We are a consumer brand selling to hobbyists and schools, and we have our goods made under contract.
We need a four-wheel drive robot chassis: a rolling base to which customers add their own controller, motor driver, sensors and cells.

1. Volume is 6,000 a year. It is a low-priced product, and cost comes before refinement.
2. All four wheels are driven. It must turn on the spot, also on grippy floors (friction up to 1).
3. It carries 2 kg while driving, and 9 kg on the middle of its top while standing.
4. With 2 kg aboard and 7.2 V, it reaches 0.8 m/s on the level and climbs a short 10 degree ramp.
5. Supply is 6 to 9 V. No motor may draw over 2 A when stalled at 9 V, as common driver boards stop there.
6. It fits a classroom storage tray of 185 x 175 mm, keeps 12 mm clear of the floor, and weighs at most 550 g without cells.
7. Boards and sensors of many makes go on with M3 screws, without drilling. The top also takes a standard hobby servo (body 40 x 20 mm, four holes on 48 x 10 mm) and a five-cell AA holder (two pairs of M3 holes, 10 mm apart, with 47 mm between the pairs).
8. Wheels come off without tools and fit the common hobby shaft, 5.4 mm across with two flats 3.7 mm apart.
9. Customers can later add a disc that counts wheel turns, without opening the gearing.
10. Customers do no soldering. The motor wiring must reach a driver on the top. A screwdriver and a small spanner are enough to take the chassis apart.
11. It is used indoors, on dry floors.
12. The maker is a general contract manufacturer that works bar, wire, tube and sheet, casts, machines, moulds plastics and rubber, prints prototypes and finishes metal. It buys motors, electronics and fasteners from catalogue suppliers.

# The design

**What turning on the spot costs**

The hardest duty is the turn, not the ramp. All up I have about 2.5 kg, or 6.1 N a wheel. If rolling and bearing losses take 7 % of that load, a 65 mm wheel needs 0.014 N m on the level. A 10 degree ramp adds 2.5 x 9.81 x sin 10° / 4 x 0.0325 = 0.035, which makes 0.05 N m.

With no steering, the wheels scrub sideways in a turn. The forward share of the friction is half the wheelbase over the wheel's distance from the centre. With a wheelbase of 100 mm and a track of 131 mm that is 50 / 82.4 = 0.61. At a friction of 1, a wheel then needs 6.1 x 0.61 x 0.0325 + 0.014 = 0.135 N m. A short, wide base is therefore worth having.

Two motors, each driving both wheels of a side, would save two drives. Each would need 0.27 N m, though, which is more than a small toy motor gives through any ratio that keeps the speed. I use four drives.

The motor is a brushed size 130, wound for 5.6 mN m stalled and 14,400 rpm unloaded at 7.2 V. It draws 1.4 A stalled there, and 1.75 A at 9 V. With a gear efficiency of 0.7, a ratio under about 35 would stall in the turn, and one over about 57 would miss 0.8 m/s. I take 48:1. That gives 300 rpm unloaded, 0.19 N m stalled and 0.04 N m for continuous running.

**Four drives in one shallow box**

The usual straight gearmotor has its motor in line with the case. Two of them nose to nose need about 2 x (32 + 25 + 3) = 120 mm between axles. With 65 mm wheels that fills the whole 185 mm, raises the turning torque to about 0.15 N m, and needs a gear pair that turns a corner. I set the motor parallel to the wheel's axle instead, so that each drive is an L in a corner of the body. Across the body, two drives take 2 x (14 + 25 + 3) = 84 mm of the 95 mm inside. The 11 mm left lies between the shaft ends.

The wheel size follows from the floor. The axle lies 15.6 mm above the underside of the body, so a 65 mm wheel leaves 16.9 mm, or 14.5 mm under the screw heads. A 55 mm wheel would leave 9.5 mm. A 75 mm one would need 0.156 N m in the turn, over 80 % of stall.

The body is a folded tray covered by a flat deck, both in 2.5 mm aluminium 5052-H32. A moulded ABS box would need about three times the thickness for the same stiffness, since ABS is some thirty times softer. Two plain plates on posts would need a bracket for every drive, and here the side wall does that job.

The deck stands on four brass posts, 118 mm apart lengthwise. With 9 kg in the middle, the moment is 88 x 118 / 4 = 2,600 N mm. The weakest line runs across the centre, where the openings leave 24.8 mm of metal, so the stress is 2,600 / (24.8 x 2.5² / 6) = 100 MPa. In 2 mm sheet it would be 157 MPa, about the proof stress.

The posts are 30 mm long. With 25 mm, about half of the deck's slots would have only 0.4 to 1.9 mm above a gearbox or motor, which is too little for a nut. The walls end 5.3 mm below the deck. Walls 5 mm taller would close that slit, but they would add 15 g, and the mass has little to spare.

Both pieces have dozens of openings, and the tray has lanced tabs as well. At 6,000 a year I pierce them in progressive dies rather than cut each opening by laser. The die asks for slots about a thickness from the bends, which sets the rows in floor and walls. Powder coat comes last.

**48:1 on two axes**

Four spur pairs of module 0.5 give 9:36, 12:36, 16:32 and 16:32, exactly 48. The last three share one centre distance of 12 mm, so the gears stack on two axes: a fixed steel pin and the wheel's own axle. The largest gear is 18.7 mm across, and the case 23 mm wide in a 30 mm space. Module 0.6 would make the case nearly 27 mm wide. Standing 1.6 mm above the floor as now, it would leave under 2 mm below the deck, too little for a nut.

The faces widen toward the wheel. Stalled at 9 V, the output carries 0.24 N m, or 30 N at the last mesh. On a 4.4 mm face that is about 40 MPa at the tooth root, which acetal takes for short spells. All gears are moulded in acetal, and the two case halves in ABS. At 24,000 drives a year, moulds are the natural choice.

The wheel's load acts 18 mm outside the case. To keep the case 14 mm thick, the main bearing reaches into a recess of the output gear, and a second one stands out of the back of the case. With 2 kg aboard they carry 17 N and 11 N, or 0.6 and 0.95 MPa on greased plain bores. In a turn, sideways scrubbing and the push of the gear teeth raise this to about 45 N and 25 N for a few seconds. Ball bearings would add cost for nothing here.

An acetal shaft alone would be too limp, so a 2 mm steel axle runs through it. Under 9 kg a wheel carries 23 N, and the moment at the case is 23 x 18 = 414 N mm. The steel takes about three quarters of it, some 400 MPa, so it is hardened boron steel, whose proof stress is 640 MPa at bolt class 8.8. Its inner end carries a second two-flat shaft, with room for a counting disc about 16 mm across. The post beside it has to come out while the disc is put on.

**Fixing a drive behind its tabs**

Each drive lies flat on the side wall, located by a peg and held by two M2.5 screws. The upper screw clamps case and wall. The lower one also passes a tab that is lanced up from the floor, and draws it against the case. The coated gap has 0.2 mm of play, so the case drops in by hand.

The drive must be lifted 6.9 mm to pass over the tabs with its shaft already fitted. The wall hole is therefore drawn out upward, which leaves only 1.8 mm of metal above it. The lower holes lie too near the bend to be pierced flat and are drilled after folding, through wall and tab together.

**Wheels, leads and order of work**

The ABS rim pushes onto the flats with four small crush ribs, 0.11 mm tight in all. The tyre is hollow natural rubber, stretched about 2 % over the rim.

Each motor has a 100 nF capacitor and two 140 mm leads, gripped by eyes on the soft strap that holds the motor. They end in a keyed plug beside the servo opening, long enough for a driver on the deck. No lead crosses a moving joint.

The drives are built first and go into the tray. Posts, deck and wheels follow. To change a drive, one pulls its wheel and takes off the deck and the post beside the drive, then two screws.

**Against the brief**

- Turning on the spot: met by calculation on 7.2 V, at 72 % of stall, and to be tested on a grippy floor on 6 V, at 86 % before the driver's loss. This is over the running torque, so it is for seconds at a time. The customer's driver must cut a blocked motor. Many don't, and it could then burn a child or start a fire, so each motor needs a self-resetting thermal cut-out against its can. This need is missed: the cut-out's trip temperature and its place on the can have to be found by test on blocked motors. Cut-out and driver together must lose well under 0.8 V on a 6 V supply, since the turn needs 0.135 / 0.188 x 7.2 = 5.2 V at the motor. With a driver that loses 2 V on a 6 V supply, the turn is missed on grippy floors, as 0.188 x 4 / 7.2 = 0.104 N m is too little. The ratio to cure that, 0.135 / (0.0056 x 4 / 7.2 x 0.7) = 62, would miss the speed, so I ask the buyer whether such drivers must be served.
- 2 kg driving: met by calculation. Bearing wear is to be tested.
- 9 kg standing: deck and axle hold by calculation. The tray's floor and the hollow tyres are to be tested.
- Speed: met, about 0.94 m/s loaded, with a driver that loses under 1 V. The winding is to be checked on a sample.
- Ramp: met for short climbs, 0.05 N m against 0.04 running and 0.19 stalled.
- Stall current: met, 1.75 A at 9 V.
- Size: met, 165 x 157 mm. Floor clearance: met, 14.5 mm.
- Mass: about 515 g budgeted, and about 530 g with the servo spacers and adapter leads, to be weighed.
- M3 accessories: met. About half of the deck's slots lie over gearboxes or motors. The gearboxes end 24.6 mm above the floor, so the 30 mm posts leave at least 5.4 mm under these slots, enough for a 2.4 mm nut.
- Cell holder: met. It goes on top, as there is no room inside.
- Servo: met with spacers. The holes fit, but the front motors end under the opening, 6.9 mm below the deck. A servo reaches about 28 mm below its lugs, so on 25 mm spacers it ends 28 - 25 - 2.5 = 0.5 mm below the deck, well above the motors. Avoiding the spacers would take a wider body or another place for the opening. Four nylon spacers with screws therefore go into the box.
- Wheels without tools: the fit is met. The push and pull by hand are to be tested.
- Counting disc: met for one about 16 mm across. The usual 25 mm discs don't fit.
- Plugs: met for drivers with matching headers or screw terminals. The latter need an adapter lead for each motor, so four, with bare ends, are packed.
- Tools: met, with a spanner that has a 5 mm end for the nuts and a 5.5 mm end for the posts.
- Indoor use: met with greased gears and an open body. There are no seals.
- Cost: not costed, so still open. The dies, moulds and bought parts have to be quoted before release.

The model below has no thermal cut-outs yet, nor the loose servo spacers, adapter leads and spanner. Release waits for them, for the tests and quotes named above and for the buyer's answer on drivers.

design.py (build123d, millimetres) builds the pieces and their assembly, and ends with product, the parts list, where each made piece names the folder of its shop programs. Its other words: bodies: what moves as one, the first standing still; joins: how the copies of a body hold; joints: a tree, each at 0 in the pose drawn; flexible: thin and springy; couples: gears, screws, belts and cables; rolls: how it runs on the floor; cables: drawn only; order: each copy with the way it comes from, and how far; show: about six seconds of the product at work; along: threaded on before the wire is fixed; carries: the load of its use; yearly: how many are made in a year; spec: the ratings, loads, sizes and flows of such a product; drives: what moves each axis; tools: tool points with their payload; tolerances: datums, sizes and fits that matter, by piece. Part 1 of 2:

FILE: design.py
"""Four-wheel skid-steer robot chassis: a folded aluminium tray, a deck plate and four 48:1 gearmotors with 65 mm wheels."""
import math

from build123d import *


# ---- Layout
WHEEL_D = 65
WHEEL_W = 26
WHEELBASE = 100
TRACK = 131
CORNERS = {"front left": (1, 1), "front right": (1, -1), "rear right": (-1, -1), "rear left": (-1, 1)}
SPOKE_ANGLE = {"front left": 64, "front right": 85, "rear right": 65, "rear left": 53}  # up from +x
TREAD_WAY = {"front left": 1, "front right": 1, "rear right": -1, "rear left": -1}  # the scales on top point to +x or -x

# ---- Body
BODY_L = 138
BODY_W = 100
SHEET = 2.5
INSIDE_H = 30  # set by the standoffs, so that M3 nuts fit between deck and gearmotors
DECK_GAP = 5.3  # over the walls: taller ones would close the slit, but add 15 g
BEND_R = 2.5  # one sheet thickness
DECK_CORNER_R = 2
WALL_CORNER_R = 1
SIDE_WALL_L = 124
AXLE_RISE = 13.1  # above the floor, so that the lower nut clears the bend
FOLD = SHEET + BEND_R
TRAY_H = SHEET + INSIDE_H - DECK_GAP
FLOOR_X = BODY_L / 2 - FOLD  # where the bends begin
FLOOR_Y = BODY_W / 2 - FOLD
AXLE_H = SHEET + AXLE_RISE
GROUND_CLEARANCE = WHEEL_D / 2 - AXLE_H

# ---- Accessory pattern of deck and floor; single places are given for one quarter or one half
M3_HOLE = 3.2  # clearance for M3, also the width of the slots
SMALL_HOLE = 2.5
LARGE_HOLE = 8
SLOT_L = 13.2
BANK_X = (11.7, 27.6)
BANK_Y, BANK_PITCH, BANK_ROWS = 16.1, 6.4, 5
FLOOR_BANK_PITCH = 6.15  # keeps the last row a thickness from the bend
CROSS_SLOT_SHORT = 4.9  # of the last row
# The opening and its holes are those of a standard hobby servo, and the way out for the motor leads.
# The front motors end under it: with all four drives fitted, a servo stands above the deck on the kit's 25 mm spacers.
SERVO_X, SERVO_L, SERVO_W = 14.5, 41, 21
SERVO_HOLES = (48, 10)
SERVO_NOTCH = (2, 6)  # for the ribs on its lugs
HOLDER_X, HOLDER_Y, HOLDER_HOLE = (-16, -63), 5, 3.5  # for the five-cell holder; the floor has the first pair
TRIO = ((-49.7, 5.5), (-29, 5.5), (-39.3, -5))
TRIO_RING_R, TRIO_RING_HOLE = 7, 3
ROSETTE_X = 51.2
ROSETTE_R, ROSETTE_SLOT_W = (5.5, 10.2), 2.8  # inner and outer end of its slots
STANDOFF_X, STANDOFF_Y, STANDOFF_HOLE = 59, 21.4, 3.4
SMALL_HOLE_X, SMALL_HOLE_Y = (37.4, 53.1), 24.8
FLOOR_SMALL_HOLE_Y = 24  # a thickness from the tabs' bends
EDGE_HOLE_X = 45.2  # in line with the last row
DECK_HOLES = ((56, 28.8), (50.1, 43.8))
DECK_SLOTS = ((56, 38.7), (50.1, 33.8))
DIAGONAL_SLOT = ((39.3, 34.4), (48.4, 18.9))
FLOOR_SLOT_AT, FLOOR_SLOT_L = (42.3, 16.5), 5.5

# ---- Walls
WALL_MID, WALL_ROW = 16.2, 7
WALL_ROSETTE_REACH = 8.6
SIDE_SLOT_X, SIDE_SLOT_L = 23, 21
END_SLOT_Y = (20, 39.6)
END_HOLE_Y, END_HOLE = 21, 3
HUB_HOLE = 15
SHAFT_WAY = 5.8  # peak of the hub hole, where the shaft passes while the gearmotor is lifted over the tabs
PEG_SLOT_W, PEG_NECK_W = 4.4, 3
M25_HOLE = 2.8  # clearance for M2.5

# ---- Tabs that stand up from the floor behind each gearbox
TAB_H = SHEET + 8.2
TABS = ((50, 61.4, 2.5), (37.6, 41.6, 0.8))  # from x, to x, chamfer: the one that is screwed, the one that backs the case
COAT = 0.05  # of powder, on each face
TAB_CLEAR = 0.2  # once wall and tab are coated: the case drops in between them by hand, and the long screw draws the tab up to it
TAB_PLAY = TAB_CLEAR + 2 * COAT  # in bare metal
LIFT_PLAY = 0.3  # over the tabs, as the gearmotor goes in
RELIEF, RELIEF_W = 1.3, 2  # past the start of a bend, and across

# ---- Gear train: pinion teeth, wheel teeth and profile shift of each stage, from the motor on
MODULE = 0.5
PRESSURE_ANGLE = 20
BACKLASH = 0.08
STAGES = ((9, 36, 0.4), (12, 36, 0.3), (16, 32, 0.1), (16, 32, 0.1))
STAGE_RATIOS = [wheel / pinion for pinion, wheel, _ in STAGES]
RATIO = math.prod(STAGE_RATIOS)
TIP_LAND = 0.3 * MODULE
# In a gearmotor, the output is the z axis, z = 0 lies on the side wall, and +x runs toward the motor.
PIN_X = MODULE * sum(STAGES[1][:2]) / 2
MOTOR_X = PIN_X + MODULE * sum(STAGES[0][:2]) / 2
FIRST_GEAR_Z = (8.8, 10.9, 12)  # pinion's end, shoulder, wheel's back
SECOND_GEAR_Z = (6, 9.1, 10.5)
THIRD_GEAR_Z = (1.5, 6.2, 8.7)
OUTPUT_GEAR_Z = (1.5, 5.9)  # the widths keep the tooth roots under 45 MPa when stalled at 9 V
PINION_CLEAR = 0.7  # the motor pinion ends so far above the third gear's wheel, whose tips pass under it
PINION_Z = (THIRD_GEAR_Z[2] + PINION_CLEAR, 12.1)
FIRST_HUB_D, FIRST_HUB_L, FIRST_HUB_CLEAR = 3.8, 1, 0.3  # lengthens the first gear's bore, in a recess of the third
OUTPUT_RECESS_R, OUTPUT_WEB = 5.3, 1.3  # the cover's bearing reaches into the output wheel, up to its web
GATE_WELL_D, GATE_WELL_FLOOR_D, GATE_WELL_DEPTH = 2, 1.7, 0.6  # sinks the stub of a gate below a gear's running face
SECOND_WELL_X, THIRD_WELL_X, OUTPUT_WELL_X = 2.5, 4.8, 2.5
END_PLAY = 0.1
PIN_D, PIN_L, AXLE_L, PIN_CHAMFER = 2, 14, 32, 0.2
PIN_Z, AXLE_Z = -0.5, -8.5  # the axle runs on into the wheel's hub
PIN_END_PLAY = 0.3  # in the cover
BORE_PLAY = 0.1  # gears, wheel bearings and motor boss: no mesh opens by more than 0.15, at a contact ratio of 1.15 or more
PINION_PRESS = 0.05  # the usual 1.95 bore of acetal pinions for a 2 mm motor shaft
PIN_PRESS = 0.03  # the gear pin in case and cover
AXLE_PRESS = 0.02  # in acetal; the crests of its knurls stand 0.05 more
PRESS_BORE_BAND, AXLE_BAND = 0.035, 0.025  # each way, on the acetal bores that are pressed on steel, and on the axle's wire
WHEEL_PRESS = 0.05  # the hub on the shaft
CRUSH_RIB_H, CRUSH_RIB_R, CRUSH_RIB_X = 0.03, 0.5, 1  # two on each flat of the hub's socket: 0.11 tight in all, and about 55 N to push on
SEAT_PLAY = 0.15  # the motor's can in its sleeve
LOOSE_PLAY = 0.2  # the strap on its lugs, the tyre round the rim's lips
LEAD_IN = 0.3
JOURNAL_D = 7
SHAFT_D, SHAFT_FLATS, SHAFT_L = 5.4, 3.7, 10  # the usual two-flat shaft of hobby wheels
SHAFT_HOLE, SHAFT_ROOT_R = 1.6, 0.5
INNER_SHAFT_REACH, INNER_SHAFT_GAP, INNER_HOLE_DEPTH = 14.7, 0.5, 4  # its end behind the case, and its root behind the bearing

# ---- Gear case
CASE_NOSE, CASE_L, CASE_W, CASE_T = 11.7, 44, 23, 14
GEAR_ROOM_R = 9.9
CASE_WALL, CASE_CORNER_R, CASE_EDGE_R, CASE_FLOOR_R = 1.2, 2.5, 0.6, 0.4
CASE_SPLIT = 5.5
DRAFT, CORE_DRAFT = 0.6, 1
MOUNT_X, MOUNT_Y, MOUNT_HOLE = -8.5, 8.5, 2.9
CASE_SCREW_X, CASE_SCREW_Y = 28.4, 7.8
CASE_SCREW_SEAT, CASE_SCREW_BOSS, CASE_SCREW_BORE, CASE_SCREW_HOLE, CASE_SCREW_PILOT = 2.2, 6.6, 4.6, 2.4, 1.8
DOWEL_X, DOWEL_Y, DOWEL_D, DOWEL_H, DOWEL_BOSS, DOWEL_PLAY = 20.5, 8.9, 1.6, 2, 3.8, 0.1
PEG_D, PEG_H = 4, 2
PIN_VENT = 1.2  # lets the grease out of the pin's seat
PIN_BOSS, AXLE_BOSS, JOURNAL_BOSS = 4.4, 4.6, 9.8
AXLE_BOSS_OUT = 2.5  # the inner bearing stands out of the case's back
FLOOR_RIBS, FLOOR_RIB_T, FLOOR_RIB_CLEAR = 5, 1, 0.4  # from the axle's boss, over the second gear: they take the push on the wheel
SLEEVE_L, SLEEVE_WALL = 15, 1.25
LUG_Z, LUG_L, LUG_W, LUG_H = 8, 3, 3, 1.2  # its foot above the case's face, its length, width and height
STRAP_T, STRAP_W, STRAP_BACK_W, STRAP_END = 1.3, 7, 10, 2.5
STRAP_STRETCH = 0.5  # the strap is so much short, and presses the motor home; drawn as moulded
EYE_X, EYE_Z, EYE_L, EYE_WALL, EYE_GRIP = 10.6, 12.5, 2.5, 1.2, 0.1  # two eyes on the strap grip the leads

# ---- Motor, size 130
MOTOR_D, MOTOR_FLATS, MOTOR_CAN, MOTOR_CAP = 20.1, 15.1, 20, 5
MOTOR_BOSS_D, MOTOR_BOSS_H = 6.1, 1.6
MOTOR_SHAFT_D, MOTOR_SHAFT_L, MOTOR_SHAFT_TAIL = 2, 9, 3
MOTOR_KNURL_D, MOTOR_KNURL_TEETH, MOTOR_KNURL_W = 2.02, 12, 0.15
MOTOR_VOLTS, MOTOR_RPM, MOTOR_RATED, MOTOR_STALL = 7.2, 14400, 0.0012, 0.0056
HIGHEST_VOLTS = 9
GEAR_EFFICIENCY = 0.7
TAG_Y, TAG_Z, TAG_L, TAG_W, TAG_T = 5, 22.5, 4.5, 2, 0.3
MOTOR_L = MOTOR_CAN + MOTOR_CAP
CAPACITOR_D, CAPACITOR_T, CAPACITOR_LEG, CAPACITOR_DROP = 4.5, 2, 0.5, 4
CAPACITOR_X = MOTOR_FLATS / 2 + 3.6

# ---- Rim; z is its axis, and the outer face is up
LIP_R, LIP_T, MOUTH_R = 26.7, 1.4, 24
SEAT_R = 24.5  # under the tyre's beads
WELL_R, WELL_Z = 22.6, 11.2
LEDGE_R, LEDGE_Z = 20.8, 8.4
BARREL_R = 22.9
WEB_Z, SPOKE_TIP_Z, SPOKE_ROOT_Z = 7.2, 9.4, 10
SPOKES, SPOKE_TIP_W, SPOKE_TAPER, CROTCH_R = 5, 6.2, 12, 3
DISH_R, DISH_FLOOR_R, DISH_Z = 8.8, 6, 7.6
CAP_R, CAP_Z = 4.8, 9.2
CENTRE_WALL = 2
HUB_D, HUB_END_Z, HUB_CORE_D = 8.6, -17, 3.5
RIB_T, RIB_HUB_Z, RIB_BARREL_Z = 1.4, -5, -1

# ---- Tyre
TREAD_WALL, TYRE_SIDE = 3, 4.6  # it is hollow
TYRE_GRIP = 0.55  # a side: the beads are stretched 2 % on their hidden seat; drawn as moulded
CROWN_DROP, SHOULDER_R = 0.8, 2.2
SCALES, SCALE_ROW, SCALE_L, SCALE_W, SCALE_R = 20, 4.9, 9, 5, 1.5
GROOVE_W, GROOVE_DEPTH = 0.8, 0.7
CENTRE_GROOVE_R = 0.4  # the fine line round the middle of the tread
DIMPLES, DIMPLE_W, DIMPLE_L, DIMPLE_Z, DIMPLE_DEPTH = 30, 1.2, 1.8, 10.4, 1.1  # on each shoulder; the depth is from the crown

# ---- Bought hardware
STANDOFF_AF, STANDOFF_THREAD = 5.5, 8
PLUG_W, PLUG_L, PLUG_T, PLUG_PITCH = 7.3, 7.8, 4.1, 2.5  # JST XH, two poles
PLUG_X, PLUG_Y = 7, 15.5
WIRE_D = 1.3  # 26 AWG
LEAD_LANES = {1: ((7.5, 40), (2.5, 32.5)), -1: ((9, 33.5), (1.2, 29))}  # x and z of the stowed loops of the upper and the lower lead
LEAD_TURNS_Y = {1: (40, 15, 37), -1: (40, 15, 40)}

CASE_Y = BODY_W / 2 - SHEET
TAB_ROOT_Y = CASE_Y - CASE_T - TAB_PLAY - FOLD
JOURNAL_END = OUTPUT_GEAR_Z[1] - OUTPUT_WEB
INNER_SHAFT_Z = CASE_T + AXLE_BOSS_OUT + INNER_SHAFT_GAP
K_FACTOR = 0.38
BEND_ALLOWANCE = math.pi / 2 * (BEND_R + K_FACTOR * SHEET)
TAB_LIFT = TAB_H - (AXLE_H - CASE_W / 2) + LIFT_PLAY
ON_FLOOR = (Align.CENTER, Align.CENTER, Align.MIN)
HANGING = (Align.CENTER, Align.CENTER, Align.MAX)


def slope(degrees):
    return math.tan(math.radians(degrees))


def quarters(*points):
    """Each point in all four quarters."""
    return [(sx * x, sy * y) for x, y in points for sx, sy in CORNERS.values()]


# ---------------------------------------------------------------- Body

def rosette(y_reach=ROSETTE_R[1]):
    """A large hole with four short slots round it."""
    with BuildSketch() as holes:
        Circle(LARGE_HOLE / 2)
        for angle, reach in ((0, ROSETTE_R[1]), (90, y_reach)):
            with PolarLocations((ROSETTE_R[0] + reach) / 2, 2, start_angle=angle):
                SlotOverall(reach - ROSETTE_R[0], ROSETTE_SLOT_W)
    return holes.sketch


def accessory_pattern(pitch, small_y, holder_x):
    """The openings that deck and floor have in common."""
    rows = [BANK_Y + k * pitch for k in range(BANK_ROWS)]
    banks = [at for at in quarters(*[(x, y) for x in BANK_X for y in rows]) if (at[0], abs(at[1])) != (-BANK_X[1], BANK_Y)]
    with BuildSketch() as holes:
        with Locations(*banks):
            SlotOverall(SLOT_L, M3_HOLE)
        for side in (1, -1):
            SlotCenterPoint((0, side * (BANK_Y + rows[-1] - CROSS_SLOT_SHORT) / 2), (0, side * BANK_Y), M3_HOLE)
        with Locations((0, rows[-1]), (0, -rows[-1]), *quarters((EDGE_HOLE_X, rows[-1]))):
            Circle(M3_HOLE / 2)
        with Locations(*quarters((STANDOFF_X, STANDOFF_Y))):
            Circle(STANDOFF_HOLE / 2)
        with Locations(*quarters(*[(x, small_y) for x in SMALL_HOLE_X])):
            Circle(SMALL_HOLE / 2)
        with Locations((SERVO_X, 0)):
            RectangleRounded(SERVO_L, SERVO_W, 0.5)
            RectangleRounded(SERVO_L + 2 * SERVO_NOTCH[0], SERVO_NOTCH[1], 1)
            with GridLocations(*SERVO_HOLES, 2, 2):
                Circle(M3_HOLE / 2)
        with Locations(*[(x, side * HOLDER_Y) for x in holder_x for side in (1, -1)]):
            Circle(HOLDER_HOLE / 2)
        with Locations(*TRIO):
            Circle(LARGE_HOLE / 2)
            with PolarLocations(TRIO_RING_R, 4):
                Circle(TRIO_RING_HOLE / 2)
        with Locations((ROSETTE_X, 0)):
            add(rosette())
    return holes.sketch


def deck_outline():
    with BuildSketch() as deck:
        RectangleRounded(BODY_L, BODY_W, DECK_CORNER_R)
        add(accessory_pattern(BANK_PITCH, SMALL_HOLE_Y, HOLDER_X), mode=Mode.SUBTRACT)
        with Locations(*quarters(*DECK_HOLES)):
            Circle(M3_HOLE / 2, mode=Mode.SUBTRACT)
        with Locations(*quarters(*DECK_SLOTS)):
            SlotOverall(SLOT_L, M3_HOLE, rotation=90, mode=Mode.SUBTRACT)
        for outer, inner in zip(quarters(DIAGONAL_SLOT[0]), quarters(DIAGONAL_SLOT[1])):
            SlotCenterPoint((Vector(outer) + Vector(inner)) / 2, inner, M3_HOLE, mode=Mode.SUBTRACT)
    return deck.sketch


def make_deck():
    with BuildPart() as deck:
        extrude(deck_outline(), SHEET)
    return deck.part


def wall_blank(length):
    """The straight part of a wall; y is the height above the tray's underside."""
    with BuildSketch() as wall:
        with Locations((0, FOLD)):
            Rectangle(length, TRAY_H - FOLD, align=(Align.CENTER, Align.MIN))
        fillet(wall.vertices().group_by(Axis.Y)[-1], WALL_CORNER_R)
        with Locations((0, WALL_MID)):
            add(rosette(WALL_ROSETTE_REACH), mode=Mode.SUBTRACT)
    return wall.sketch


def side_wall():
    with BuildSketch() as keyhole:  # for hub, shaft and locating peg
        Circle(HUB_HOLE / 2)
        with Locations((0, TAB_LIFT)):
            Circle(SHAFT_WAY / 2)
        lean = math.asin((HUB_HOLE - SHAFT_WAY) / 2 / TAB_LIFT)
        flank = [(d / 2 * math.cos(lean), z + d / 2 * math.sin(lean)) for d, z in ((HUB_HOLE, 0), (SHAFT_WAY, TAB_LIFT))]
        Polygon(*flank, *[(-x, z) for x, z in flank[::-1]], align=None)
        SlotCenterPoint((-PIN_X, TAB_LIFT / 2), (-PIN_X, 0), PEG_SLOT_W)
        with Locations((0, PEG_NECK_W / 2 - 1)):
            Rectangle(PIN_X, PEG_NECK_W, align=(Align.MAX, Align.CENTER))
        with Locations((-MOUNT_X, MOUNT_Y), (-MOUNT_X, -MOUNT_Y)):
            Circle(M25_HOLE / 2)
    front = Pos(WHEELBASE / 2, AXLE_H) * keyhole.sketch
    with BuildSketch() as wall:
        add(wall_blank(SIDE_WALL_L))
        with Locations((0, WALL_MID)), GridLocations(2 * SIDE_SLOT_X, WALL_ROW, 2, 3):
            SlotOverall(SIDE_SLOT_L, M3_HOLE, mode=Mode.SUBTRACT)
        add(front, mode=Mode.SUBTRACT)
        mirror(front, Plane.YZ, mode=Mode.SUBTRACT)
    return wall.sketch


def end_wall():
    with BuildSketch() as wall:
        add(wall_blank(BODY_W))
        with Locations((0, WALL_MID)):
            with GridLocations(2 * END_SLOT_Y[0], 2 * WALL_ROW, 2, 2):
                SlotOverall(SLOT_L, M3_HOLE, mode=Mode.SUBTRACT)
            with GridLocations(2 * END_SLOT_Y[1], WALL_ROW, 2, 3):
                SlotOverall(SLOT_L, M3_HOLE, mode=Mode.SUBTRACT)
            with GridLocations(2 * END_HOLE_Y, 0, 2, 1):
                Circle(END_HOLE / 2, mode=Mode.SUBTRACT)
    return wall.sketch


def tab_blanks(foot=FOLD):
    """The two tabs of each corner on one side; y is the height above the tray's underside."""
    with BuildSketch() as tabs:
        for x0, x1, cut in TABS:
            Polygon((x0, foot), (x1, foot), (x1, TAB_H - cut), (x1 - cut, TAB_H), (x0 + cut, TAB_H), (x0, TAB_H - cut), align=None)
        mirror(about=Plane.YZ)
    return tabs.sketch


def tab_windows():
    """Where the tabs of one side are lanced from the floor."""
    return Pos(0, TAB_ROOT_Y + BEND_ALLOWANCE - FOLD) * tab_blanks(FOLD - BEND_ALLOWANCE)


def motor_tabs():
    with BuildSketch() as tabs:
        add(tab_blanks())
        with Locations((0, AXLE_H - MOUNT_Y)), GridLocations(WHEELBASE - 2 * MOUNT_X, 0, 2, 1):
            Circle(M25_HOLE / 2, mode=Mode.SUBTRACT)
    return tabs.sketch


def floor_outline():
    corner_gap = FLOOR_X - SIDE_WALL_L / 2
    beside_tabs = [x for x0, x1, _ in TABS for x in (x0 - RELIEF_W / 2, x1 + RELIEF_W / 2) if x < FLOOR_X - SHEET]
    with BuildSketch() as floor:
        Rectangle(2 * FLOOR_X, 2 * FLOOR_Y)
        add(accessory_pattern(FLOOR_BANK_PITCH, FLOOR_SMALL_HOLE_Y, HOLDER_X[:1]), mode=Mode.SUBTRACT)
        with Locations(*quarters(FLOOR_SLOT_AT)):
            SlotOverall(FLOOR_SLOT_L, M3_HOLE, mode=Mode.SUBTRACT)
        with Locations(*quarters(*[(x, TAB_ROOT_Y + BEND_ALLOWANCE / 2) for x in beside_tabs])):
            Rectangle(RELIEF_W, BEND_ALLOWANCE + 2 * RELIEF, mode=Mode.SUBTRACT)
        with Locations(*quarters((FLOOR_X - corner_gap / 2, FLOOR_Y))):
            SlotOverall(2 * RELIEF, corner_gap, rotation=90, mode=Mode.SUBTRACT)
    return floor.sketch


def flange(leg):
    """A leg on its quarter bend, which begins at y = 0 and runs along x."""
    with BuildPart() as folded:
        extrude(Plane.XZ.offset(-BEND_R - SHEET / 2) * leg, SHEET / 2, both=True)
        revolve(folded.faces().group_by(Axis.Z)[0], Axis((0, 0, FOLD), (-1, 0, 0)), 90)
    return folded.part


def tray_flanges():
    """Leg, start of the bend and direction of each pair of opposite flanges, in the order of bending."""
    return (motor_tabs(), TAB_ROOT_Y, 0), (side_wall(), FLOOR_Y, 0), (end_wall(), FLOOR_X, 90)


def make_tray():
    flanges = [Rot(0, 0, turn) * Pos(0, start) * flange(leg) for leg, start, turn in tray_flanges()]
    windows = extrude(tab_windows(), SHEET, dir=(0, 0, 1))
    with BuildPart() as tray:
        extrude(floor_outline(), SHEET)
        with PolarLocations(0, 2):
            add(windows, mode=Mode.SUBTRACT)
            add(flanges)
    return tray.part


# ---------------------------------------------------------------- Gears

def gear_outline(teeth, shift, half_pitch=False):
    """Involute teeth with round roots, with a tooth on +x, or a gap if turned by half a pitch."""
    pitch_r, alpha = MODULE * teeth / 2, math.radians(PRESSURE_ANGLE)
    base_r, root_r, tip_r = pitch_r * math.cos(alpha), pitch_r + MODULE * (shift - 1.25), pitch_r + MODULE * (shift + 1)
    thickness = MODULE * (math.pi / 2 + 2 * shift * math.tan(alpha)) - BACKLASH / 2

    def half_angle(r):
        phi = math.acos(min(base_r / r, 1))
        return thickness / (2 * pitch_r) + math.tan(alpha) - alpha - math.tan(phi) + phi

    while 2 * tip_r * half_angle(tip_r) < TIP_LAND:
        tip_r -= 0.01
    radii = [base_r + (tip_r - base_r) * part for part in (0, 0.15, 0.4, 0.7, 1)]
    step = 2 * math.pi / teeth

    def point(tooth, r, side):
        angle = (tooth + half_pitch / 2) * step + side * half_angle(r)
        return r * math.cos(angle), r * math.sin(angle)

    with BuildSketch() as outline:
        with BuildLine():
            for k in range(teeth):
                for side in (-1, 1):
                    Spline(*[point(k, r, side) for r in radii])
                ThreePointArc(*[point(k, tip_r, side) for side in (-1, 0, 1)])
                ThreePointArc(point(k, base_r, 1), point(k + 0.5, root_r, 0), point(k + 1, base_r, -1))
        make_face()
    return outline.sketch


def pinion_outline(stage, half_pitch=False):
    return gear_outline(STAGES[stage][0], STAGES[stage][2], half_pitch)


def wheel_outline(stage, half_pitch=False):
    return gear_outline(STAGES[stage][1], -STAGES[stage][2], half_pitch)


def two_flats(d, flats, rotation=0):
    with BuildSketch() as section:
        Circle(d / 2)
        Rectangle(d + 1, flats, rotation=rotation, mode=Mode.INTERSECT)
    return section.sketch


def circles(part, radius, z):
    """The round edges of that radius at that height."""
    return [e for e in part.edges().filter_by(GeomType.CIRCLE) if abs(e.radius - radius) < 1e-3 and abs(e.arc_center.Z - z) < 1e-3]


def make_motor_pinion():
    bore_r = (MOTOR_SHAFT_D - PINION_PRESS) / 2
    with BuildPart() as pinion:
        extrude(Plane.XY.offset(PINION_Z[0]) * pinion_outline(0), PINION_Z[1] - PINION_Z[0])
        Hole(bore_r, CASE_T)
        chamfer(circles(pinion, bore_r, PINION_Z[1]), LEAD_IN)
    return pinion.part


def gate_well(x, back):
    """The dimple in a gear's back on whose floor it is gated."""
    with BuildPart() as well:
        with Locations((x, 0, back)):
            Cone(GATE_WELL_FLOOR_D / 2, GATE_WELL_D / 2, GATE_WELL_DEPTH, align=HANGING)
    return well.part


def compound_gear(stage, levels, half_pitch, hub=0, recess=0, well_x=0):
    """The wheel of one stage with the pinion of the next; a hub stands before the pinion, a recess and a gate well lie in the wheel's back."""
    end, shoulder, back = levels
    bore_r = (PIN_D + BORE_PLAY) / 2
    with BuildPart() as gear:
        extrude(Plane.XY.offset(shoulder) * wheel_outline(stage, half_pitch), back - shoulder)
        extrude(Plane.XY.offset(end) * pinion_outline(stage + 1, half_pitch), shoulder - end)
        if hub:
            with Locations((0, 0, end)):
                Cylinder(FIRST_HUB_D / 2, hub, align=HANGING)
        if recess:
            with Locations((0, 0, back)):
                Cylinder(FIRST_HUB_D / 2 + FIRST_HUB_CLEAR, recess, align=HANGING, mode=Mode.SUBTRACT)
        Hole(bore_r)
        chamfer(circles(gear, bore_r, back - recess), PIN_CHAMFER)
        if well_x:
            add(gate_well(well_x, back), mode=Mode.SUBTRACT)
    return gear.part


def make_first_gear():
    return compound_gear(0, FIRST_GEAR_Z, True, hub=FIRST_HUB_L)


def make_second_gear():
    return compound_gear(1, SECOND_GEAR_Z, False, well_x=SECOND_WELL_X)


def make_third_gear():
    return compound_gear(2, THIRD_GEAR_Z, True, recess=FIRST_HUB_L + END_PLAY, well_x=THIRD_WELL_X)


def make_output_gear():
    face, back = OUTPUT_GEAR_Z
    bore_r = (PIN_D - AXLE_PRESS) / 2
    with BuildPart() as gear:
        Cylinder(SHAFT_D / 2, SHAFT_L, align=HANGING)
        with BuildSketch(Plane.YZ), Locations((0, -SHAFT_L)), GridLocations(SHAFT_FLATS + SHAFT_D, 0, 2, 1):
            RectangleRounded(SHAFT_D, 2 * SHAFT_L, SHAFT_ROOT_R)
        extrude(amount=SHAFT_D, both=True, mode=Mode.SUBTRACT)
        chamfer(gear.edges().group_by(Axis.Z)[0], LEAD_IN)
        extrude(Plane.XY.offset(face) * wheel_outline(3), back - face)
        Cylinder(OUTPUT_RECESS_R, JOURNAL_END, align=ON_FLOOR, mode=Mode.SUBTRACT)
        Cylinder(JOURNAL_D / 2, JOURNAL_END, align=ON_FLOOR)
        chamfer(circles(gear, JOURNAL_D / 2, 0), LEAD_IN)
        fillet(circles(gear, JOURNAL_D / 2, JOURNAL_END) + circles(gear, OUTPUT_RECESS_R, JOURNAL_END), LEAD_IN)
        Hole(SHAFT_HOLE / 2)
        with Locations((0, 0, AXLE_Z)):
            Cylinder(bore_r, back - AXLE_Z, align=ON_FLOOR, mode=Mode.SUBTRACT)
        chamfer(circles(gear, bore_r, back), LEAD_IN)
        add(gate_well(OUTPUT_WELL_X, back), mode=Mode.SUBTRACT)
    return gear.part


def make_inner_shaft():
    """The second shaft end, on the motor's side, for an encoder disc."""
    end = CASE_T + INNER_SHAFT_REACH
    bore_r = (PIN_D - AXLE_PRESS) / 2
    with BuildPart() as shaft:
        add(drafted(Plane.XY.offset(INNER_SHAFT_Z) * two_flats(SHAFT_D, SHAFT_FLATS), end - INNER_SHAFT_Z))
        with Locations((0, 0, INNER_SHAFT_Z)):
            Cylinder(bore_r, AXLE_Z + AXLE_L - INNER_SHAFT_Z, align=ON_FLOOR, mode=Mode.SUBTRACT)
        chamfer(circles(shaft, bore_r, INNER_SHAFT_Z), LEAD_IN)
        with Locations((0, 0, end)):
            Cylinder(SHAFT_HOLE / 2, INNER_HOLE_DEPTH, align=HANGING, mode=Mode.SUBTRACT)
    return shaft.part


def steel_pin(length):
    with BuildPart() as pin:
        Cylinder(PIN_D / 2, length, align=ON_FLOOR)
        chamfer(pin.edges().filter_by(GeomType.CIRCLE), PIN_CHAMFER)
    return pin.part


def make_gear_pin():
    return steel_pin(PIN_L)


def make_axle():
    """Hardened, since it takes the wheel's moment: under 9 kg it bears 410 MPa, and the acetal shaft round it 10."""
    # It is knurled inside the output gear's thick journal and the inner shaft; the knurls are drawn plain
    return steel_pin(AXLE_L)


# ---------------------------------------------------------------- Gear case

def drafted(face, height, angle=DRAFT):
    """A prism along z that narrows away from its face; with a negative angle it widens."""
    with BuildPart() as prism:
        extrude(face, abs(height), dir=(0, 0, height))
        sides = [f for f in prism.faces() if abs(f.normal_at().Z) < 0.5]
        draft(sides, Plane((0, 0, face.center().Z), z_dir=(0, 0, height)), angle)
    return prism.part


def cored_hole(d, depth):
    """What a tapered core pin leaves, from its mouth at z = 0."""
    with BuildSketch() as mouth:
        Circle(d / 2)
    return drafted(mouth.sketch, depth)


def case_outline(grown=0.0):
    with BuildSketch() as outline:
        with Locations((CASE_L / 2 - CASE_NOSE, 0)):
            RectangleRounded(CASE_L + 2 * grown, CASE_W + 2 * grown, CASE_CORNER_R + grown)
    return outline.sketch


def gear_room():
    """Round about the output wheel, and narrowed by the bosses of dowels and screws."""
    half, end = GEAR_ROOM_R, CASE_L - CASE_NOSE - CASE_WALL
    boss_x, boss_y = CASE_SCREW_X - CASE_SCREW_BOSS / 2, CASE_SCREW_Y - CASE_SCREW_BOSS / 2
    dowel_x, dowel_y = (DOWEL_X - DOWEL_BOSS / 2, DOWEL_X + DOWEL_BOSS / 2), DOWEL_Y - DOWEL_BOSS / 2
    with BuildSketch() as room:
        with BuildLine():
            FilletPolyline((0, half), (dowel_x[0], half), (dowel_x[0], dowel_y), (dowel_x[1], dowel_y), (dowel_x[1], half),
                           (boss_x, half), (boss_x, boss_y), (end, boss_y), (end, 0), radius=1)
            CenterArc((0, 0), half, 90, 90)
            mirror(about=Plane.XZ)
        make_face()
    return room.sketch


def case_half(depth):
    """An open shell from the parting face down to that depth (negative) or up."""
    way, far = (1, -1) if depth > 0 else (-1, 0)
    with BuildPart() as half:
        add(drafted(Plane.XY.offset(CASE_SPLIT) * case_outline(), depth))
        fillet(half.edges().group_by(Axis.Z)[far], CASE_EDGE_R)
        with BuildPart(mode=Mode.SUBTRACT) as room:
            add(drafted(Plane.XY.offset(CASE_SPLIT) * gear_room(), depth - way * CASE_WALL, CORE_DRAFT))
            fillet(room.edges().group_by(Axis.Z)[far], CASE_FLOOR_R)
        with Locations((MOUNT_X, MOUNT_Y, CASE_SPLIT), (MOUNT_X, -MOUNT_Y, CASE_SPLIT)):
            add(cored_hole(MOUNT_HOLE, depth), mode=Mode.SUBTRACT)
    return half.part


def sleeve_face(height):
    """Half the width over the sleeve's flats at that height above the case."""
    return (MOTOR_FLATS + SEAT_PLAY) / 2 + SLEEVE_WALL - height * slope(DRAFT)


def make_gear_case():
    floor = CASE_T - CASE_WALL
    top = Plane.XY.offset(CASE_T).shift_origin((MOTOR_X, 0, CASE_T))
    pocket = MOTOR_D + SEAT_PLAY, MOTOR_FLATS + SEAT_PLAY
    axle_r, pin_r, boss_r = (PIN_D + BORE_PLAY) / 2, (PIN_D - PIN_PRESS) / 2, (MOTOR_BOSS_D + BORE_PLAY) / 2
    with BuildPart() as case:
        add(case_half(CASE_T - CASE_SPLIT))
        add(drafted(top.offset(-CASE_EDGE_R) * two_flats(*[d + 2 * SLEEVE_WALL for d in pocket], 90), SLEEVE_L + CASE_EDGE_R))
        add(drafted(top * two_flats(*pocket, 90), SLEEVE_L, -DRAFT), mode=Mode.SUBTRACT)
        for side in (1, -1):  # lugs for the strap, with a ramp
            wall, root = sleeve_face(LUG_Z), sleeve_face(LUG_Z) - SLEEVE_WALL / 2
            with BuildSketch(Plane.XZ):
                hook = (root, 0), (wall + LUG_H, 0), (wall + LUG_H, LUG_L / 3), (wall - LUG_H / 8, LUG_L), (root, LUG_L)
                Polygon(*[(MOTOR_X + side * x, CASE_T + LUG_Z + z) for x, z in hook[::side]], align=None)
            extrude(amount=LUG_W / 2, both=True)
        for x, d, end in ((0, AXLE_BOSS, SECOND_GEAR_Z[2]), (PIN_X, PIN_BOSS, FIRST_GEAR_Z[2])):  # thrust bosses
            with Locations((x, 0, floor)):
                Cylinder(d / 2, floor - end - END_PLAY, align=HANGING)
        with Locations((0, 0, CASE_T)):  # with its thrust boss, the wheel's inner bearing
            Cylinder(AXLE_BOSS / 2, AXLE_BOSS_OUT, align=ON_FLOOR)
        with BuildSketch(Plane.XY.offset(floor)), PolarLocations(0, FLOOR_RIBS, 90, 180, endpoint=True):
            Rectangle(GEAR_ROOM_R, FLOOR_RIB_T, align=(Align.MIN, Align.CENTER))
        extrude(amount=SECOND_GEAR_Z[2] + FLOOR_RIB_CLEAR - floor)
        for x, r in ((0, axle_r), (PIN_X, PIN_VENT / 2), (MOTOR_X, boss_r)):
            with Locations((x, 0, 0)):
                Hole(r)
        with Locations((PIN_X, 0, PIN_Z)):
            Cylinder(pin_r, PIN_L, align=ON_FLOOR, mode=Mode.SUBTRACT)
        chamfer(circles(case, axle_r, SECOND_GEAR_Z[2] + END_PLAY) + circles(case, pin_r, FIRST_GEAR_Z[2] + END_PLAY), PIN_CHAMFER)
        with Locations((CASE_SCREW_X, CASE_SCREW_Y, CASE_SPLIT), (CASE_SCREW_X, -CASE_SCREW_Y, CASE_SPLIT)):
            add(cored_hole(CASE_SCREW_PILOT, floor - CASE_SPLIT), mode=Mode.SUBTRACT)
        with Locations((DOWEL_X, DOWEL_Y, CASE_SPLIT), (DOWEL_X, -DOWEL_Y, CASE_SPLIT)):
            add(cored_hole(DOWEL_D + DOWEL_PLAY, floor - CASE_SPLIT), mode=Mode.SUBTRACT)
    return case.part


def make_case_cover():
    seat, bearing = THIRD_GEAR_Z[0] - END_PLAY, JOURNAL_END - END_PLAY
    bore_r, pin_r = (JOURNAL_D + BORE_PLAY) / 2, (PIN_D - PIN_PRESS) / 2
    with BuildPart() as cover:
        add(case_half(-CASE_SPLIT))
        Cone(JOURNAL_BOSS / 2, JOURNAL_BOSS / 2 - bearing * slope(CORE_DRAFT), bearing, align=ON_FLOOR)  # the wheel's main bearing, greased: 0.6 MPa with 2 kg aboard
        Hole(bore_r)
        with Locations((PIN_X, 0, 0)):
            Cylinder(PIN_BOSS / 2, seat, align=ON_FLOOR)
            Cylinder(PEG_D / 2, PEG_H, align=HANGING)  # locates the gearmotor in the side wall
        with Locations((PIN_X, 0, seat)):
            Cylinder(pin_r, seat - PIN_Z + PIN_END_PLAY, align=HANGING, mode=Mode.SUBTRACT)
        with Locations((DOWEL_X, DOWEL_Y, CASE_SPLIT), (DOWEL_X, -DOWEL_Y, CASE_SPLIT)):
            Cylinder(DOWEL_D / 2, DOWEL_H, align=ON_FLOOR)
        with Locations((CASE_SCREW_X, CASE_SCREW_Y), (CASE_SCREW_X, -CASE_SCREW_Y)):
            Hole(CASE_SCREW_HOLE / 2)
            Cylinder(CASE_SCREW_BORE / 2, CASE_SCREW_SEAT, align=ON_FLOOR, mode=Mode.SUBTRACT)
        chamfer(circles(cover, bore_r, bearing) + circles(cover, pin_r, seat) + circles(cover, PEG_D / 2, -PEG_H)
                + circles(cover, DOWEL_D / 2, CASE_SPLIT + DOWEL_H), LEAD_IN)
    return cover.part


def strap_section(grown, foot):
    """The strap's inside, or with its thickness its outside; the motor's front lies at height 0."""
    low, high, top = sleeve_face(foot) + grown, sleeve_face(MOTOR_L) + grown, MOTOR_L - STRAP_STRETCH + grown
    with BuildSketch() as section:
        Polygon((-low, foot), (low, foot), (high, top), (-high, top), align=None)
        fillet(section.vertices().group_by(Axis.Y)[-1], 1 + grown)
    return section.sketch


def make_motor_strap():
    foot = LUG_Z - STRAP_END
    with BuildPart() as strap:
        extrude(Plane.XZ * strap_section(STRAP_T, foot), STRAP_W / 2, both=True)
        draft([f for f in strap.faces() if abs(f.normal_at().Y) > 0.99], Plane.XY.offset(foot), DRAFT)
        with BuildSketch(Plane.XY.offset(EYE_Z)) as eyes:
            reach = WIRE_D / 2 + EYE_WALL
            Rectangle(EYE_X + reach, 2 * (TAG_Y + reach), align=(Align.MIN, Align.CENTER))
            fillet(eyes.vertices().group_by(Axis.X)[-1], reach)
            with Locations((EYE_X, TAG_Y), (EYE_X, -TAG_Y)):
                Circle((WIRE_D - EYE_GRIP) / 2, mode=Mode.SUBTRACT)
        extrude(amount=EYE_L)
        extrude(Plane.XZ * strap_section(0, foot), MOTOR_D, both=True, mode=Mode.SUBTRACT)
        with Locations((0, 0, MOTOR_L - STRAP_STRETCH)):
            Cylinder(STRAP_BACK_W / 2, STRAP_T, align=ON_FLOOR)
        Hole((MOTOR_BOSS_D + LOOSE_PLAY) / 2)
        with Locations((0, 0, LUG_Z)):
            Box(2 * MOTOR_D, LUG_W + LOOSE_PLAY, LUG_L + LOOSE_PLAY, align=ON_FLOOR, mode=Mode.SUBTRACT)
    return strap.part


# ---------------------------------------------------------------- Wheel

def spoke_window():
    """The gap between the spoke on +x and the next, out into the barrel."""
    half_gap, half_vee = 180 / SPOKES, math.radians(180 / SPOKES + SPOKE_TAPER)
    apex = (SPOKE_TIP_W / 2 + WELL_R * slope(SPOKE_TAPER)) * math.cos(math.radians(SPOKE_TAPER)) / math.sin(half_vee)
    with BuildSketch() as window:
        Polygon((apex, 0), *[(apex + LIP_R * math.cos(half_vee), side * LIP_R * math.sin(half_vee)) for side in (-1, 1)], align=None)
        fillet(window.vertices().sort_by(Axis.X)[0], CROTCH_R)
    return Rot(0, 0, half_gap) * window.sketch


def make_rim():
    edge, lean = WHEEL_W / 2, slope(CORE_DRAFT)
    hub_top = DISH_Z - CENTRE_WALL
    socket_end = CASE_Y + SHAFT_L - TRACK / 2
    with BuildPart() as rim:
        with BuildSketch(Plane.XZ) as centre:  # hub, cap, dish and the web of the spokes
            Polygon((0, HUB_END_Z), (HUB_D / 2, HUB_END_Z), (HUB_D / 2 + (hub_top - HUB_END_Z) * lean, hub_top),
                    (DISH_FLOOR_R + 1, hub_top), (DISH_R + 0.5, WEB_Z), (BARREL_R + 0.5, WEB_Z), (BARREL_R + 0.5, SPOKE_TIP_Z), (DISH_R, SPOKE_ROOT_Z),
                    (DISH_FLOOR_R, DISH_Z), (CAP_R + 0.3, DISH_Z), (CAP_R, CAP_Z), (0, CAP_Z), align=None)
            fillet([v for v in centre.vertices() if v.X > 0 and v.Y in (CAP_Z, SPOKE_ROOT_Z)], 0.8)
        revolve(axis=Axis.Z)
        with BuildSketch():
            with PolarLocations(0, SPOKES):
                add(spoke_window())
        extrude(amount=edge, mode=Mode.SUBTRACT)
        with BuildSketch(Plane.XZ) as barrel:
            flank = edge - LIP_T - (LIP_R - SEAT_R) * lean
            mouth = BARREL_R + (WEB_Z + edge) * lean
            Polygon((LEDGE_R, WEB_Z), (BARREL_R, WEB_Z), (mouth, 0.8 - edge), (MOUTH_R, -edge), (LIP_R, -edge), (LIP_R, LIP_T - edge), (SEAT_R, -flank),
                    (SEAT_R, flank), (LIP_R, edge - LIP_T), (LIP_R, edge), (MOUTH_R, edge), (WELL_R + 0.1, WELL_Z), (WELL_R, LEDGE_Z), (LEDGE_R, LEDGE_Z), align=None)
            fillet([v for v in barrel.vertices() if v.X == LIP_R and abs(v.Y) == edge], 0.5)
            fillet([v for v in barrel.vertices() if v.Y == WELL_Z or v.X == MOUTH_R and v.Y > 0], 1.5)
        revolve(axis=Axis.Z)
        with BuildPart(mode=Mode.PRIVATE) as rib:  # behind each spoke
            with BuildSketch(Plane.XZ):
                Polygon((HUB_D / 2 - 1, RIB_HUB_Z), (BARREL_R + 0.8, RIB_BARREL_Z), (BARREL_R + 0.8, WEB_Z + 0.2), (HUB_D / 2 - 1, WEB_Z + 0.2), align=None)
            extrude(amount=RIB_T / 2, both=True)
            draft(rib.faces().filter_by(Axis.Y), Plane.XY.offset(WEB_Z), -DRAFT)
        with PolarLocations(0, SPOKES):
            add(rib.part)
        with BuildPart(mode=Mode.SUBTRACT):  # socket for the 5.4 x 3.7 shaft: its flats grip, its round has draft
            depth = socket_end - HUB_END_Z
            with Locations((0, 0, HUB_END_Z)):
                Cone((SHAFT_D - WHEEL_PRESS) / 2 + depth * slope(DRAFT), (SHAFT_D - WHEEL_PRESS) / 2, depth, align=ON_FLOOR)
            Box(HUB_D, SHAFT_FLATS - WHEEL_PRESS, 2 * WHEEL_W, mode=Mode.INTERSECT)
        chamfer(rim.faces().sort_by(Axis.Z)[0].edges(), 0.5)
        with Locations(*quarters((CRUSH_RIB_X, (SHAFT_FLATS - WHEEL_PRESS) / 2 - CRUSH_RIB_H + CRUSH_RIB_R))), Locations((0, 0, HUB_END_Z + 1)):
            Cone(CRUSH_RIB_R - 2 * CRUSH_RIB_H, CRUSH_RIB_R, 1, align=ON_FLOOR)  # lead-in of the crush ribs
            with Locations((0, 0, 1)):
                Cylinder(CRUSH_RIB_R, depth - 1, align=ON_FLOOR)
        with Locations((0, 0, socket_end)):
            depth = CAP_Z - CENTRE_WALL - socket_end
            Cone(HUB_CORE_D / 2, HUB_CORE_D / 2 - depth * lean, depth, align=ON_FLOOR, mode=Mode.SUBTRACT)
    return rim.part


def tyre_section(depth, bore):
    """The crowned outline: the outside at depth 0, the inside at depth 1; x is the radius."""
    r, edge = WHEEL_D / 2 - depth * TREAD_WALL, WHEEL_W / 2 - depth * TYRE_SIDE
    with BuildSketch() as section:
        with BuildLine():
            Polyline((r - CROWN_DROP, edge), (bore, edge), (bore, -edge), (r - CROWN_DROP, -edge))
            ThreePointArc((r - CROWN_DROP, -edge), (r, 0), (r - CROWN_DROP, edge))
        make_face()
        fillet(section.vertices().group_by(Axis.X)[-1], SHOULDER_R)
    return section.sketch


def scale_outline(grown):
    """A rounded kite with its long point toward +x."""
    half_l, half_w = SCALE_L / 2 - SCALE_R, SCALE_W / 2 - SCALE_R
    with BuildSketch() as kite:
        Polygon((-half_l, 0), (-half_l / 2, -half_w), (half_l, 0), (-half_l / 2, half_w), align=None)
        offset(amount=SCALE_R + grown)
    return kite.sketch


def make_tyre():
    edge, bead_r = WHEEL_W / 2, SEAT_R - TYRE_GRIP
    with BuildPart() as groove:  # round one scale of each row
        with BuildSketch(Plane.YZ.offset(WHEEL_D / 2 - GROOVE_DEPTH)):
            with Locations((0, SCALE_ROW), (0, -SCALE_ROW)):
                add(scale_outline(GROOVE_W))
                add(scale_outline(0), mode=Mode.SUBTRACT)
        extrude(amount=2 * GROOVE_DEPTH)
    with BuildPart() as dimple:  # one on each shoulder
        with BuildSketch(Plane.YZ.offset(WHEEL_D / 2 - DIMPLE_DEPTH)):
            with Locations((0, DIMPLE_Z), (0, -DIMPLE_Z)):
                SlotOverall(DIMPLE_L, DIMPLE_W, rotation=90)
        extrude(amount=2 * DIMPLE_DEPTH)
    with BuildPart() as tyre:
        with BuildSketch(Plane.XZ):
            add(tyre_section(0, bead_r))
            add(tyre_section(1, bead_r - 1), mode=Mode.SUBTRACT)
            for side in (1, -1):  # rebates for the rim's lips
                with Locations((0, side * edge)):
                    Rectangle(2 * LIP_R + LOOSE_PLAY, 2 * LIP_T, mode=Mode.SUBTRACT)
            with Locations((WHEEL_D / 2, 0)):
                Circle(CENTRE_GROOVE_R, mode=Mode.SUBTRACT)
        revolve(axis=Axis.Z)
        with PolarLocations(0, SCALES):
            add(groove.part, mode=Mode.SUBTRACT)
        with PolarLocations(0, DIMPLES, start_angle=90 / DIMPLES):
            add(dimple.part, mode=Mode.SUBTRACT)
    return tyre.part


# ---------------------------------------------------------------- Bought parts

def make_motor_can():
    """The front lies on z = 0, and the shaft points to -z."""
    with BuildPart() as can:
        extrude(two_flats(MOTOR_D, MOTOR_FLATS, 90), MOTOR_CAN)
        fillet(can.edges().group_by(Axis.Z)[0], 0.9)
        Cylinder(MOTOR_BOSS_D / 2, MOTOR_BOSS_H, align=HANGING)
        chamfer(can.edges().group_by(Axis.Z)[0], LEAD_IN)
        Hole(MOTOR_SHAFT_D / 2 + 0.02, MOTOR_L)
    return can.part


def make_motor_end_cap():
    with BuildPart() as cap:
        extrude(Plane.XY.offset(MOTOR_CAN) * two_flats(MOTOR_D, MOTOR_FLATS, 90), MOTOR_CAP)
        fillet(cap.edges().group_by(Axis.Z)[-1], 0.6)
        with Locations((0, 0, MOTOR_L)):
            Cylinder(MOTOR_BOSS_D / 2, MOTOR_BOSS_H, align=ON_FLOOR)
        Hole(MOTOR_SHAFT_D / 2 + 0.02, 2 * MOTOR_L)
    return cap.part


def make_motor_tag():
    with BuildPart() as tag:
        with BuildSketch(Plane.XZ) as blade:
            Rectangle(TAG_L, TAG_W, align=(Align.MIN, Align.CENTER))
            fillet(blade.vertices().group_by(Axis.X)[-1], TAG_W / 3)
        extrude(amount=TAG_T / 2, both=True)
    return tag.part


def make_motor_rotor():
    with BuildPart() as rotor:
        with Locations((0, 0, -MOTOR_SHAFT_L)):
            Cylinder(MOTOR_SHAFT_D / 2, MOTOR_SHAFT_L + MOTOR_L + MOTOR_SHAFT_TAIL, align=ON_FLOOR)
        chamfer(rotor.edges().filter_by(GeomType.CIRCLE), 0.2)
        with Locations((0, 0, PINION_Z[0] - CASE_T)), PolarLocations(MOTOR_KNURL_D / 2, MOTOR_KNURL_TEETH):  # knurl under the pinion
            Box(MOTOR_KNURL_W, MOTOR_KNURL_W, PINION_Z[1] - PINION_Z[0] - LEAD_IN, align=(Align.MAX, Align.CENTER, Align.MIN))
    return rotor.part


def make_capacitor():
    """A ceramic disc whose legs reach the motor's two tags."""
    reach = TAG_Y - TAG_T / 2
    with BuildPart() as capacitor:
        with Locations(Location((0, 0, -CAPACITOR_DROP), (0, 90, 0))):
            Cylinder(CAPACITOR_D / 2, CAPACITOR_T)
        fillet(capacitor.edges().filter_by(GeomType.CIRCLE), 0.8)
        for side in (1, -1):
            with BuildLine(Plane.YZ) as leg:
                FilletPolyline((side * 1.2, -CAPACITOR_DROP), (side * 1.2, 0), (side * reach, 0), radius=0.8)
            with BuildSketch(Plane.XY.offset(-CAPACITOR_DROP)):
                with Locations((0, side * 1.2)):
                    Circle(CAPACITOR_LEG / 2)
            sweep(path=leg.line)
    return capacitor.part


def make_plug():
    """It lies on z = 0; the wires enter at +y, and two ribs key it."""
    with BuildPart() as plug:
        Box(PLUG_W, PLUG_L, PLUG_T, align=ON_FLOOR)
        chamfer(plug.edges().group_by(Axis.Y)[0], LEAD_IN)
        with Locations((0, 0, PLUG_T)), GridLocations(PLUG_W - 2.5, 0, 2, 1):
            Box(0.8, PLUG_L - 2, 0.7, align=ON_FLOOR)
        with Locations((0, -PLUG_L / 2, PLUG_T / 2)), GridLocations(PLUG_PITCH, 0, 2, 1):
            Box(1, PLUG_L, 1, mode=Mode.SUBTRACT)
    return plug.part


def pan_screw(d, length, head_d, head_h, point):
    """ISO 7045, or ISO 7049 with its long point."""
    with BuildPart() as screw:
        with BuildSketch(Plane.XZ):
            with BuildLine():
                Polyline((0.29 * head_d, head_h), (0, head_h), (0, -length), (point[0] / 2, -length), (d / 2, point[1] - length),
                         (d / 2, 0), (head_d / 2, 0), (head_d / 2, 0.45 * head_h))
                RadiusArc((head_d / 2, 0.45 * head_h), (0.29 * head_d, head_h), -0.6 * head_h)
            make_face()
        revolve(axis=Axis.Z)
        with BuildSketch(Plane.XZ, Plane.YZ):  # cross recess
            Polygon((-d / 2, head_h), (-d / 8, head_h / 3), (d / 8, head_h / 3), (d / 2, head_h), align=None)
        extrude(amount=d / 9, both=True, mode=Mode.SUBTRACT)
    return screw.part

def make_standoff_screw():
    return pan_screw(3, 8, 5.6, 2.4, (2.3, 0.35))


def make_long_motor_screw():
    return pan_screw(2.5, 25, 5, 2.1, (1.9, 0.3))


def make_short_motor_screw():
    return pan_screw(2.5, 20, 5, 2.1, (1.9, 0.3))


def make_case_screw():
    return pan_screw(2.2, 9.5, 4.2, 1.8, (0.4, 1.8))


def make_locknut(d=2.5, flats=5, height=2, collar=0.75):
    """ISO 10511 M2.5, with its nylon collar."""
    with BuildPart() as nut:
        Cylinder(0.58 * flats, height, align=ON_FLOOR)
        chamfer(nut.edges().filter_by(GeomType.CIRCLE), 0.08 * flats)
        with BuildSketch():
            RegularPolygon(flats / 2, 6, major_radius=False)
        extrude(amount=height, mode=Mode.INTERSECT)
        with Locations((0, 0, height)):
            Cone(0.47 * flats, 0.4 * flats, collar, align=ON_FLOOR)
        Hole(d / 2)
    return nut.part


def make_standoff():
    with BuildPart() as standoff:
        Cylinder(0.59 * STANDOFF_AF, INSIDE_H, align=ON_FLOOR)
        chamfer(standoff.edges().filter_by(GeomType.CIRCLE), 0.08 * STANDOFF_AF)
        with BuildSketch():
            RegularPolygon(STANDOFF_AF / 2, 6, major_radius=False)
        extrude(amount=INSIDE_H, mode=Mode.INTERSECT)
        with Locations((0, 0, 0), (0, 0, INSIDE_H - STANDOFF_THREAD)):
            Cylinder(1.5, STANDOFF_THREAD, align=ON_FLOOR, mode=Mode.SUBTRACT)  # M3
    return standoff.part


# ---------------------------------------------------------------- Places

FLOOR_Z = GROUND_CLEARANCE + SHEET
DECK_Z = FLOOR_Z + INSIDE_H
STANDOFFS = quarters((STANDOFF_X, STANDOFF_Y))
FLIP = Rot(180, 0, 0)
# The shafts of a gearmotor, from the wheel to the motor: place along the case, turns for one of the wheel.
TRAIN = {"wheel": (0, 1), "third gear": (PIN_X, -STAGE_RATIOS[3]), "second gear": (0, math.prod(STAGE_RATIOS[2:])),
         "first gear": (PIN_X, -math.prod(STAGE_RATIOS[1:])), "rotor": (MOTOR_X, RATIO)}


def gearmotor(corner):
    sx, sy = CORNERS[corner]
    return Location(Plane((sx * WHEELBASE / 2, sy * CASE_Y, WHEEL_D / 2), x_dir=(-sx, 0, 0), z_dir=(0, -sy, 0)))


def motor(corner):
    return gearmotor(corner) * Pos(MOTOR_X, 0, CASE_T)


def shaft(corner, name):
    """A shaft of the train, turned as its wheel stands."""
    sx, sy = CORNERS[corner]
    x, turns = TRAIN[name]
    angle = sy * SPOKE_ANGLE[corner] + 180 * (sx > 0)
    return gearmotor(corner) * Pos(x, 0, 0) * Rot(0, 0, angle * turns + 180 * (name == "rotor"))


def wheel(corner):
    return shaft(corner, "wheel") * Pos(0, 0, CASE_Y - TRACK / 2) * FLIP


def tread(corner):
    """A tyre goes on either way round."""
    return wheel(corner) * (FLIP if TREAD_WAY[corner] != CORNERS[corner][1] else Location())


def mount(corner, up, z):
    """On the axis of the upper (1) or lower (-1) motor screw."""
    sx, sy = CORNERS[corner]
    return gearmotor(corner) * Pos(MOUNT_X, -sx * sy * up * MOUNT_Y, z)


def plug_place(corner):
    sx, sy = CORNERS[corner]
    return Location((sx * PLUG_X, sy * PLUG_Y, FLOOR_Z), (0, 0, 90 - 90 * sy))


if __name__ == "__main__":
    standoff, m3_screw, long_screw, short_screw, locknut = make_standoff(), make_standoff_screw(), make_long_motor_screw(), make_short_motor_screw(), make_locknut()
    gear_case, cover, case_screw, strap, gear_pin, axle = make_gear_case(), make_case_cover(), make_case_screw(), make_motor_strap(), make_gear_pin(), make_axle()
    can, end_cap, tag, rotor, capacitor, plug = make_motor_can(), make_motor_end_cap(), make_motor_tag(), make_motor_rotor(), make_capacitor(), make_plug()
    pinion, first_gear, second_gear, third_gear = make_motor_pinion(), make_first_gear(), make_second_gear(), make_third_gear()
    output_gear, inner_shaft, rim, tyre = make_output_gear(), make_inner_shaft(), make_rim(), make_tyre()
    assembly = Compound(children=[
        Location((0, 0, GROUND_CLEARANCE)) * make_tray(),  # Tray-1
        Location((0, 0, DECK_Z)) * make_deck(),  # Deck-1
        *[Location((x, y, FLOOR_Z)) * standoff for x, y in STANDOFFS],  # Standoff
        *[Location((x, y, GROUND_CLEARANCE)) * FLIP * m3_screw for x, y in STANDOFFS],  # Standoff screw
        *[Location((x, y, DECK_Z + SHEET)) * m3_screw for x, y in STANDOFFS],  # Standoff screw
        *[gearmotor(c) * gear_case for c in CORNERS],  # Gear case
        *[gearmotor(c) * cover for c in CORNERS],  # Case cover
        *[gearmotor(c) * Pos(CASE_SCREW_X, side * CASE_SCREW_Y, CASE_SCREW_SEAT) * FLIP * case_screw for side in (1, -1) for c in CORNERS],  # Case screw
        *[gearmotor(c) * Pos(PIN_X, 0, PIN_Z) * gear_pin for c in CORNERS],  # Gear pin
        *[motor(c) * can for c in CORNERS],  # Motor can
        *[motor(c) * end_cap for c in CORNERS],  # Motor end cap
        *[motor(c) * Pos(MOTOR_FLATS / 2, side * TAG_Y, TAG_Z) * tag for side in (1, -1) for c in CORNERS],  # Motor tag
        *[shaft(c, "rotor") * Pos(0, 0, CASE_T) * rotor for c in CORNERS],  # Motor rotor
        *[motor(c) * strap for c in CORNERS],  # Motor strap
        *[motor(c) * Pos(CAPACITOR_X, 0, TAG_Z) * capacitor for c in CORNERS],  # Capacitor
        *[plug_place(c) * plug for c in CORNERS],  # Motor plug
        *[shaft(c, "rotor") * pinion for c in CORNERS],  # Motor pinion
        *[shaft(c, "first gear") * first_gear for c in CORNERS],  # First gear
        *[shaft(c, "second gear") * second_gear for c in CORNERS],  # Second gear
        *[shaft(c, "third gear") * third_gear for c in CORNERS],  # Third gear
        *[shaft(c, "wheel") * output_gear for c in CORNERS],  # Output gear
        *[shaft(c, "wheel") * Pos(0, 0, AXLE_Z) * axle for c in CORNERS],  # Axle
        *[shaft(c, "wheel") * inner_shaft for c in CORNERS],  # Inner shaft
        *[mount(c, -1, -SHEET) * FLIP * long_screw for c in CORNERS],  # Long motor screw
        *[mount(c, 1, -SHEET) * FLIP * short_screw for c in CORNERS],  # Short motor screw
        *[mount(c, up, z) * locknut for up, z in ((-1, CASE_T + TAB_PLAY + SHEET), (1, CASE_T)) for c in CORNERS],  # Locknut
        *[wheel(c) * rim for c in CORNERS],  # Rim
        *[tread(c) * tyre for c in CORNERS],  # Tyre
    ])


# ---------------------------------------------------------------- Product

NUMBER = {corner: k + 1 for k, corner in enumerate(CORNERS)}
MOVING = {"wheel": ("Output gear", "Axle", "Inner shaft", "Rim", "Tyre"), "third gear": ("Third gear",), "second gear": ("Second gear",),
          "first gear": ("First gear",), "rotor": ("Motor pinion", "Motor rotor")}
MOTOR = f"small brushed DC motor 130 with side tags and knurled shaft, 3 to 9 V; at {MOTOR_VOLTS} V {MOTOR_RPM} rpm, 1.4 A stalled"


def copies(corner, *names):
    return [f"{name}-{NUMBER[corner]}" for name in names]


def second(corner, name):
    """The other copy of a piece that each corner has twice."""
    return f"{name}-{NUMBER[corner] + len(CORNERS)}"


def each(name):
    return [copies(c, name)[0] for c in CORNERS]


def gearmotor_steps(corner):
    sy = CORNERS[corner][1]
    outside, inside = [0, sy, 0], [0, -sy, 0]

    def put(name, way, travel):
        return {"put": copies(corner, name), "from": way, "travel": travel}

    return [
        {"put": copies(corner, "Gear case")},
        put("Gear pin", outside, 20),
        put("Axle", outside, 30),
        put("Inner shaft", inside, 20),
        put("First gear", outside, 25),
        put("Second gear", outside, 25),
        put("Third gear", outside, 25),
        put("Output gear", outside, 20),
        put("Case cover", outside, 25),  # teeth, pins and both wheel bearings first get 0.3 g of PTFE grease for plastics
        {"put": [*copies(corner, "Case screw"), second(corner, "Case screw")], "from": outside, "travel": 15},
        {"group": f"{corner} motor", "steps": [
            {"put": [*copies(corner, "Motor can", "Motor end cap", "Motor rotor", "Motor tag"), second(corner, "Motor tag")]},
            put("Motor pinion", outside, 12)]},
        {"put": [f"@{corner} motor"], "from": inside, "travel": 30},
        put("Motor strap", inside, 25),
        put("Capacitor", [-CORNERS[corner][0], 0, 0], 10),
    ]
